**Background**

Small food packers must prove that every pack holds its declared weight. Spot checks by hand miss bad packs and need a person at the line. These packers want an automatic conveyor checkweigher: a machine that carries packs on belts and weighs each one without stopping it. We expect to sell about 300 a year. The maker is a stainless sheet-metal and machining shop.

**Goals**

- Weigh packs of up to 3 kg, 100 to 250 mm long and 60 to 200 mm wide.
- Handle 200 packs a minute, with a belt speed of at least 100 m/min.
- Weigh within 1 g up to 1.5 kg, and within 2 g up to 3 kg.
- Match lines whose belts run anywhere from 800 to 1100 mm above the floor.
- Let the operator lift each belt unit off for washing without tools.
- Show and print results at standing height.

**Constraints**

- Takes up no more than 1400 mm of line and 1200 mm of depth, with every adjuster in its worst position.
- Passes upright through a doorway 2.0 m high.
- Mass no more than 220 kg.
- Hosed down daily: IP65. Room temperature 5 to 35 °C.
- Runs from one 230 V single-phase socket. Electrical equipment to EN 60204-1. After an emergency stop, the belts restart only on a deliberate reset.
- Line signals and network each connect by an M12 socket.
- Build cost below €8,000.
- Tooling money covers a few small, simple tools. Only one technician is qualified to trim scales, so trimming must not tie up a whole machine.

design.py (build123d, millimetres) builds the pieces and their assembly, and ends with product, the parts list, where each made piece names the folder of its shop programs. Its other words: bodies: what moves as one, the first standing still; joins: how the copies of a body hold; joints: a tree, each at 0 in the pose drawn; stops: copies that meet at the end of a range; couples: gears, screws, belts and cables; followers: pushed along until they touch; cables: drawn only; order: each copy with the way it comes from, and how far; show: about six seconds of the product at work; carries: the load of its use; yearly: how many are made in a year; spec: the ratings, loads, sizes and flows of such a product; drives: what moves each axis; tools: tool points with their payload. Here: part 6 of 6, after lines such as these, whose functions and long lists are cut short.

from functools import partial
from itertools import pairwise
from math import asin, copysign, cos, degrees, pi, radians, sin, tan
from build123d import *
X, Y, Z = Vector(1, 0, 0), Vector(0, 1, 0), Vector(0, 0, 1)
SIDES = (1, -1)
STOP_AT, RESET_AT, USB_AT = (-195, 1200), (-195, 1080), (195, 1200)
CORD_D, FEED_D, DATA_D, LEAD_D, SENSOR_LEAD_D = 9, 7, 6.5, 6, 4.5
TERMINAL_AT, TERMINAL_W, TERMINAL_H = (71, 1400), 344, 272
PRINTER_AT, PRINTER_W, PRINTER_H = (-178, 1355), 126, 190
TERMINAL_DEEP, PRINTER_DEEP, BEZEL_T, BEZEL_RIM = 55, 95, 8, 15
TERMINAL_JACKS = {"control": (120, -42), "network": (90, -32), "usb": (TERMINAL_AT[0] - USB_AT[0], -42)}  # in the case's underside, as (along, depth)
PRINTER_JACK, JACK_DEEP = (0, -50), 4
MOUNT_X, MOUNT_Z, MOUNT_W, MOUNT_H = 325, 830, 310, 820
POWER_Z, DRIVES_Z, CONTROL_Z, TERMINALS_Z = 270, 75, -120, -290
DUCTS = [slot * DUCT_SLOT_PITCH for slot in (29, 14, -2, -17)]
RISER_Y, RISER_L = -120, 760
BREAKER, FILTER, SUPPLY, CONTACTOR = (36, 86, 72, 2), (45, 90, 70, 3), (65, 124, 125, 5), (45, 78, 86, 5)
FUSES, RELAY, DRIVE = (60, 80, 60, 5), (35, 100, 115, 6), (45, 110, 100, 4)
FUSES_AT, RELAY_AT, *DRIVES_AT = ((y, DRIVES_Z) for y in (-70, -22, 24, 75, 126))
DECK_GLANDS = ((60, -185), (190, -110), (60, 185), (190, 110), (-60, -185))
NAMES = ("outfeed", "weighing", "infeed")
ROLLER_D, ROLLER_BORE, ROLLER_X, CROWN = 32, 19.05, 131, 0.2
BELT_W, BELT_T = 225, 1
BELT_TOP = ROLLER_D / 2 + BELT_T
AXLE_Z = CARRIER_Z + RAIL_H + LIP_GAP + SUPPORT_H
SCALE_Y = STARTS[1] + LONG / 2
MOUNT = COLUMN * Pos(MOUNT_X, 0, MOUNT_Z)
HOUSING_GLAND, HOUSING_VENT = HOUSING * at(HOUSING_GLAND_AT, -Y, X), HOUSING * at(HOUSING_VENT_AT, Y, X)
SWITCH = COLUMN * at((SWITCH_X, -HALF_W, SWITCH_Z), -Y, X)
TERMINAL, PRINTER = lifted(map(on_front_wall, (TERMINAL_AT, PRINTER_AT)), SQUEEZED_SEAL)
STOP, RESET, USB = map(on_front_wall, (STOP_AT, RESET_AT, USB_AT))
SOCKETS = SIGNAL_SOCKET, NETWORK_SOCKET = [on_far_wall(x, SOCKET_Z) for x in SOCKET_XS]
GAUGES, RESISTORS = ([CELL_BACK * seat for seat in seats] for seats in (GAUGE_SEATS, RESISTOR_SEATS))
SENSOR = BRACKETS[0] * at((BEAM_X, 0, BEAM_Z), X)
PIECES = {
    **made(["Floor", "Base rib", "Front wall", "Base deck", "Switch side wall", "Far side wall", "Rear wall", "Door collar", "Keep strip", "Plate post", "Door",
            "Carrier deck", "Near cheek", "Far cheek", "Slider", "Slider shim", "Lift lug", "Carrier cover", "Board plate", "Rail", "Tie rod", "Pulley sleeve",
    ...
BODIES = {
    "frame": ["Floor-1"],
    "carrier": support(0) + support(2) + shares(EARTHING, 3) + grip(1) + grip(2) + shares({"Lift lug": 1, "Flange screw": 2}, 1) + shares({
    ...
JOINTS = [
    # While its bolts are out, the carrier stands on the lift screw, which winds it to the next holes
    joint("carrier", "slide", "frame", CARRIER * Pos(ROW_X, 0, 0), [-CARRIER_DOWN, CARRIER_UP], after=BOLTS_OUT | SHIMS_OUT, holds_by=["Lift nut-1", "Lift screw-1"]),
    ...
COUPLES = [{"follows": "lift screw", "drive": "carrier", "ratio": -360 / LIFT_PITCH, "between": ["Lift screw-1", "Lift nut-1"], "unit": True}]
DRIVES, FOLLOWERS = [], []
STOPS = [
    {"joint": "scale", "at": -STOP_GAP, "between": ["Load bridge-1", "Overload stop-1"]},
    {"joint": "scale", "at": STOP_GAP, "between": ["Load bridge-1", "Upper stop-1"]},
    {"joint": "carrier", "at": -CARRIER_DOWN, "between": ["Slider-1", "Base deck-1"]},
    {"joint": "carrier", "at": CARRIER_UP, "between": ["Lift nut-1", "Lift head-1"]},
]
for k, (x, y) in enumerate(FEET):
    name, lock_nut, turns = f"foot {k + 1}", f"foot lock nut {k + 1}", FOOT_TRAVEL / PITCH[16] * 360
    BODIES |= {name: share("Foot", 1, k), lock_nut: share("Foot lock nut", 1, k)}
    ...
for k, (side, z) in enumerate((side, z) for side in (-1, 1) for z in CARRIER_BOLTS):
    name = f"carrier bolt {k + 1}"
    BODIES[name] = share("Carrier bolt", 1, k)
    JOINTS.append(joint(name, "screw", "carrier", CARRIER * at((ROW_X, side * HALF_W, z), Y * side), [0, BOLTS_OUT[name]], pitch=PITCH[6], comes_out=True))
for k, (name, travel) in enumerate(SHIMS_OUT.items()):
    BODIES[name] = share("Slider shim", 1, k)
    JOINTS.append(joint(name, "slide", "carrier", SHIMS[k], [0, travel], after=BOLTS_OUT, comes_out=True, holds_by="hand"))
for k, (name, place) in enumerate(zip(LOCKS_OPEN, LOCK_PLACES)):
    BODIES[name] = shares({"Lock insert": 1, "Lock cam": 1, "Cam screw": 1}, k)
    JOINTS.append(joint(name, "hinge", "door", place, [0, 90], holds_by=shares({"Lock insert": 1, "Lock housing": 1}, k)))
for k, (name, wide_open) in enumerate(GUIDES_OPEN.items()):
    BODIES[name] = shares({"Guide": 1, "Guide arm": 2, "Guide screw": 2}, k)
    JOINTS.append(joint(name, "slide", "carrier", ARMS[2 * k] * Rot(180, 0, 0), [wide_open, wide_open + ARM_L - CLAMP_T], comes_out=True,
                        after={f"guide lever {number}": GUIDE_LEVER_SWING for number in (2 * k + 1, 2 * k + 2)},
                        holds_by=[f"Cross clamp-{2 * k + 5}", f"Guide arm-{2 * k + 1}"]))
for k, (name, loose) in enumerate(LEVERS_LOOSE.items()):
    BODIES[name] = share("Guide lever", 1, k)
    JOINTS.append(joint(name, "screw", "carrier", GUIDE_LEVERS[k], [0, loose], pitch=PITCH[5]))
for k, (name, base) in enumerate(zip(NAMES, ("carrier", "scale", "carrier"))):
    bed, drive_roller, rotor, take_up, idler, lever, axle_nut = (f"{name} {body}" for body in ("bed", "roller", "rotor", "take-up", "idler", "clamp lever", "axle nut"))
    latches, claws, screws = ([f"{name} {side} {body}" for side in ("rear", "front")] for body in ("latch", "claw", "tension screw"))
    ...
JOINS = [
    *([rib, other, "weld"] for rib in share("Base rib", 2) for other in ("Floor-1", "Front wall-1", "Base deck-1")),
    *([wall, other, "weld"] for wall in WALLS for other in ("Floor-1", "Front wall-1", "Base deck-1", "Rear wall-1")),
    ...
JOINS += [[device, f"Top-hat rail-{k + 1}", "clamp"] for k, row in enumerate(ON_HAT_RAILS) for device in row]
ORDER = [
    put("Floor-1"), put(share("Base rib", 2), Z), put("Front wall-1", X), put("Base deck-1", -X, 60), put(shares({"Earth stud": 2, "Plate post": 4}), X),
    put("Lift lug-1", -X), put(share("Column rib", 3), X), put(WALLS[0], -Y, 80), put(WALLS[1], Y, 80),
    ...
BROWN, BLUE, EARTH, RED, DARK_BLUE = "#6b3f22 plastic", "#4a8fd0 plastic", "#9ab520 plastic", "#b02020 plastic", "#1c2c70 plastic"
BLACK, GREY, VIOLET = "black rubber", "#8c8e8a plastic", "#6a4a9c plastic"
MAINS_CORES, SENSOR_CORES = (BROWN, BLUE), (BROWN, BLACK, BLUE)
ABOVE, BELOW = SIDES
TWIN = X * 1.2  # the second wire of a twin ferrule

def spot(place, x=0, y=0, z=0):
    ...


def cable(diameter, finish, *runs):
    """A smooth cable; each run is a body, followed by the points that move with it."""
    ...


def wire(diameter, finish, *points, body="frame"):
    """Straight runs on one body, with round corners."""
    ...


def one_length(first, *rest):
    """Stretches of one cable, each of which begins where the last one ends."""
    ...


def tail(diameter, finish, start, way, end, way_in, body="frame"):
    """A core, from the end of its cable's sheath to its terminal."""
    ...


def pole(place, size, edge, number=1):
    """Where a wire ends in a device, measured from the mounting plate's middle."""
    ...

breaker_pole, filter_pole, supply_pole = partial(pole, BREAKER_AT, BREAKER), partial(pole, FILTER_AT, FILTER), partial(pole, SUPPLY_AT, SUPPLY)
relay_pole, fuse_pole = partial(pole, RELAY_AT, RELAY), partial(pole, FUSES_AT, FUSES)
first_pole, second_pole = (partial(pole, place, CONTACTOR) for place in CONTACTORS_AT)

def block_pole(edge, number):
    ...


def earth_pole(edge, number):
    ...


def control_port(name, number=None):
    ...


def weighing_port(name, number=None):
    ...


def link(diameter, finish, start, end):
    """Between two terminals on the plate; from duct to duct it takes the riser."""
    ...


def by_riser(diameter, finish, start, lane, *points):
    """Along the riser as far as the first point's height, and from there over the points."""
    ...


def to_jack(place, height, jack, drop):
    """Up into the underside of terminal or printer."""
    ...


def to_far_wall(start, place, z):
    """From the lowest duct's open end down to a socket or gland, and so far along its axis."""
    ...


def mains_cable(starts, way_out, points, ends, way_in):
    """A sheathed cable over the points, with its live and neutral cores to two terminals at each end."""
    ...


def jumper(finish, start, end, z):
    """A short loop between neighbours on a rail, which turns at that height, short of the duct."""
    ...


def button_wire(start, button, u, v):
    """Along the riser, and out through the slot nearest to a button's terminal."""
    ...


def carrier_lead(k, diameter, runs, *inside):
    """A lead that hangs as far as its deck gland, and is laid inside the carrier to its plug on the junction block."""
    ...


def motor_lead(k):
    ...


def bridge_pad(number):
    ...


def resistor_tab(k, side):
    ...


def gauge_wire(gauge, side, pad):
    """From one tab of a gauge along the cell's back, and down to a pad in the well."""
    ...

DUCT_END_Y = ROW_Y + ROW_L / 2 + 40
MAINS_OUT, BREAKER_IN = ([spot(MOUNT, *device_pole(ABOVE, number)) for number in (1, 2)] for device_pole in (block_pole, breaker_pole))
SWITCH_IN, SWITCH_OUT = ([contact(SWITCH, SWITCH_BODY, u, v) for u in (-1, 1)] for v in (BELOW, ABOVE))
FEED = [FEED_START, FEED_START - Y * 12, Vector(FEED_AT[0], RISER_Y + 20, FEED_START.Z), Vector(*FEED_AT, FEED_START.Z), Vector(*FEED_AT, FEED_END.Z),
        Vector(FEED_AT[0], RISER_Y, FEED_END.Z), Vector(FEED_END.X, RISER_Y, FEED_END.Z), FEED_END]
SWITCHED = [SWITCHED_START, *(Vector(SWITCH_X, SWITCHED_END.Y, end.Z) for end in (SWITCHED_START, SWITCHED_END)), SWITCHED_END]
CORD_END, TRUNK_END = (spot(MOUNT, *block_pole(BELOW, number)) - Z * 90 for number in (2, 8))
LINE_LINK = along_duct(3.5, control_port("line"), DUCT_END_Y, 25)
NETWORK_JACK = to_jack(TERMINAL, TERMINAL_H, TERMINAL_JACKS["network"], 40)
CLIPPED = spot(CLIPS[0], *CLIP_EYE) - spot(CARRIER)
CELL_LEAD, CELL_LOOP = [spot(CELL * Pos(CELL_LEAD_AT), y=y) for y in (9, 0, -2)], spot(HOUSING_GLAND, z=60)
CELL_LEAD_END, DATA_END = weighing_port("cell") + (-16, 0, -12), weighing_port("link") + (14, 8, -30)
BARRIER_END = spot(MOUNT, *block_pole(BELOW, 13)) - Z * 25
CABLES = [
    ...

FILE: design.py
    *(tail(1.8, BLACK, TRUNK_END, Z, spot(MOUNT, *block_pole(BELOW, number)), Z) for number in range(3, 12)),
    tail(3, GREY, TRUNK_END, Z, BARRIER_END, Z),
    *(tail(1.1, finish, BARRIER_END, Z, spot(MOUNT, *block_pole(BELOW, number)), Z) for number, finish in enumerate(SENSOR_CORES, 12)),

    # Motor and sensor leads; the scale's lead hangs in a soft loop over the rear rail
    carrier_lead(0, LEAD_D, [("carrier", *motor_lead(0), (-25, -515, 775), (-15, -420, 750), (35, -290, 752), (58, -212, 755))],
                 (*DECK_GLANDS[0], CLIPPED.Z), *((CLIPPED.X, y, CLIPPED.Z) for y in (-130, 92))),
    carrier_lead(1, LEAD_D, [("scale", *motor_lead(1), (100, -182, 787)),
                             ("carrier", (122, -185, 774), (145, -192, 756), (178, -185, 748), (190, -137, 755))],
                 (*DECK_GLANDS[1], -66), (130, -10, -66)),
    carrier_lead(2, LEAD_D, [("carrier", *motor_lead(2), (-25, 280, 770), (5, 320, 752), (48, 295, 750), (60, 212, 755))],
                 (*DECK_GLANDS[2], -90), (60, 110, -90), (94, 110, -80)),
    carrier_lead(3, SENSOR_LEAD_D, [("carrier", spot(SENSOR, z=42), spot(SENSOR, z=47), (272, 190, 885), (225, 135, 805))], (*DECK_GLANDS[3], -66)),

    # The cell's bridge, and its lead to the weighing board
    *(gauge_wire(gauge, side, (arm + (side > 0)) % 4) for arm, gauge in enumerate(GAUGES) for side in SIDES),
    *(wire(0.5, RED, resistor_tab(k, 1), resistor_tab(k, 1) + Z * 3, bridge_pad(2 * k) + Z * 2, bridge_pad(2 * k), body="carrier") for k in (0, 1)),
    *(tail(1, GREY, CELL_LEAD[0], Y, end, -Z, "carrier") for end in (resistor_tab(0, -1), bridge_pad(1), resistor_tab(1, -1), bridge_pad(3))),
    one_length(
        cable(SENSOR_LEAD_D, GREY, ("carrier", *CELL_LEAD, *(spot(HOUSING_GLAND, z=z) for z in (-8, -6, 0)))),
        wire(SENSOR_LEAD_D, GREY, spot(HOUSING_GLAND), CELL_LOOP, (DECK_GLANDS[4][0], CELL_LOOP.Y, CELL_LOOP.Z),
             *((*DECK_GLANDS[4], end.Z) for end in (CELL_LOOP, CELL_LEAD_END)), CELL_LEAD_END - X * 40, CELL_LEAD_END, body="carrier")),
    *(tail(1, GREY, CELL_LEAD_END, X, weighing_port("cell", number), X, "carrier") for number in range(1, 7)),

    # Inside the cabinet, live and neutral keep out of the ducts, which hold the 24 V and the signals
    *mains_cable(MAINS_OUT, Z, FEED, SWITCH_IN, -Y),
    *mains_cable(SWITCH_OUT, Y, SWITCHED, BREAKER_IN, -Z),
    *(lead for number, finish in enumerate(MAINS_CORES, 1) for lead in (
        jumper(finish, breaker_pole(BELOW, number), filter_pole(BELOW, number), POWER_Z - FILTER[1] / 2 - 14),
        jumper(finish, filter_pole(ABOVE, number), supply_pole(ABOVE, 3 - number), POWER_Z + SUPPLY[1] / 2 + 14 - 4 * number))),
    link(2.5, EARTH, earth_pole(ABOVE, 1), filter_pole(BELOW, 3)),
    link(2.5, EARTH, earth_pole(ABOVE, 2), supply_pole(ABOVE, 3)),

    # 24 V and the stop circuit
    link(3.5, RED, supply_pole(BELOW, 1), fuse_pole(ABOVE, 3)),
    link(3.5, EARTH, supply_pole(BELOW, 5) + TWIN, earth_pole(ABOVE, 3)),
    link(2, RED, fuse_pole(BELOW, 4), control_port("supply", 1)),
    link(2, DARK_BLUE, supply_pole(BELOW, 2), control_port("supply", 2)),
    link(1.6, RED, fuse_pole(BELOW, 5), relay_pole(BELOW, 1)),
    link(1.6, DARK_BLUE, supply_pole(BELOW, 2) + TWIN, relay_pole(BELOW, 2)),
    *(lead for k, contactor_pole in enumerate((first_pole, second_pole)) for lead in (
        link(1.6, RED, relay_pole(BELOW, k + 3), contactor_pole(ABOVE, 5)),
        link(1.6, DARK_BLUE, supply_pole(BELOW, k + 3) + TWIN, contactor_pole(BELOW, 5)))),
    link(2.5, GREY, relay_pole(BELOW, 6), control_port("relay")),
    *(button_wire(relay_pole(ABOVE, number), STOP, u, v) for number, (u, v) in enumerate(((u, v) for u in SIDES for v in SIDES), 1)),
    button_wire(relay_pole(ABOVE, 5), RESET, 0, BELOW),
    button_wire(first_pole(ABOVE, 4), RESET, 0, ABOVE),
    link(1.6, RED, first_pole(BELOW, 4), second_pole(ABOVE, 4)),
    link(1.6, RED, second_pole(BELOW, 4), relay_pole(ABOVE, 6)),

    # Each drive: supply, orders, three phases and the Hall sensors' lead
    *(lead for k, drive_pole in enumerate(partial(pole, place, DRIVE) for place in DRIVES_AT) for lead in (
        link(2.5, RED, fuse_pole(BELOW, k + 1), first_pole(ABOVE, k + 1)),
        link(2.5, RED, first_pole(BELOW, k + 1), second_pole(ABOVE, k + 1)),
        link(2.5, RED, second_pole(BELOW, k + 1), drive_pole(ABOVE, 1)),
        link(2.5, DARK_BLUE, supply_pole(BELOW, k + 3), drive_pole(ABOVE, 2)),
        link(3, GREY, drive_pole(ABOVE, 4), control_port(NAMES[k])),
        *(link(1.8, BLACK, drive_pole(BELOW, phase), block_pole(ABOVE, 2 + 3 * k + phase)) for phase in (1, 2, 3)),
        by_riser(3, GREY, drive_pole(BELOW, 4), 32 + 4 * k, spot(MOUNT, 32 + 4 * k, TRUNK_END.Y, -DUCTS[0]), TRUNK_END))),

    # Barrier, terminal, printer and sockets
    *(link(1.6, finish, block_pole(ABOVE, 11 + number), control_port("barrier", number)) for number, finish in enumerate(SENSOR_CORES, 1)),
    by_riser(3.5, GREY, control_port("terminal"), 16, *to_jack(TERMINAL, TERMINAL_H, TERMINAL_JACKS["control"], 25)),
    by_riser(3.5, GREY, control_port("printer"), 23, *to_jack(PRINTER, PRINTER_H, PRINTER_JACK, 25)),
    wire(3.5, GREY, *LINE_LINK[:-1], *to_far_wall(LINE_LINK[-1], SIGNAL_SOCKET, -10)),
    wire(4, VIOLET, *reversed(NETWORK_JACK), (MOUNT_X + 7, RISER_Y - 8, NETWORK_JACK[0].Z), spot(MOUNT, 13, RISER_Y - 8, DUCTS[-1]),
         *to_far_wall(spot(MOUNT, 13, DUCT_END_Y, DUCTS[-1] - 10), NETWORK_SOCKET, -10)),
    wire(4, BLACK, spot(USB, z=-22), *to_jack(TERMINAL, TERMINAL_H, TERMINAL_JACKS["usb"], TERMINAL_AT[1] + BEZEL_RIM - TERMINAL_H / 2 - USB_AT[1])),
]


def convey(distance, seconds, **more):
    """All three belts carry the pack so far from where it is drawn."""
    turn = round(degrees(distance / (ROLLER_D / 2 + BELT_T / 2)))
    return {"move": {"pack": distance, **{f"{name} roller": turn for name in NAMES}, **more}, "seconds": seconds, "steady": True}


product = {
    "name": "Automatic conveyor checkweigher",
    "yearly": 300,
    "pieces": PIECES,
    "bodies": BODIES,
    "joins": JOINS,
    "joints": JOINTS,
    "stops": STOPS,
    "couples": COUPLES,
    "followers": FOLLOWERS,
    "drives": DRIVES,
    "tools": [{"on": "Long bed deck-1", "at": [0, SCALE_Y, AXLE_Z + BELT_TOP], "payload_kg": 3}],
    "carries": [{"on": ["Long bed deck-1"], "newtons": 30}],
    "cables": CABLES,
    "order": ORDER,
    "show": [
        {"move": {"main switch": -90}, "seconds": 1},
        convey(300, 1.5, scale=-0.01),
        convey(550, 1.25),
        convey(900, 1.75, scale=0),
        {"move": {"main switch": 0}, "seconds": 0.5},
    ],
    "spec": {
        "size": [925, 1239, 1725],
        "grams": 170000,
        "volts": 230,
        "watts": 400,
        "ip": 65,
        "loads": [{"on": "Long bed deck-1", "newtons": 30, "way": [0, 0, -1]}, {"joint": "weighing roller", "newton_metres": 0.9}],
        "mates": [
            ["Signal socket-1", "M12 female"],
            ["Network socket-1", "M12 female"],
            ["Front wall-1", "22 hole", spot(STOP), -X],
            ["Switch side wall-1", "22 hole", spot(SWITCH), -Y],
            ["Barrier bracket-1", "sensor bracket M18"],
            ["Foot boss-1", "M16"],
        ],
    },
}
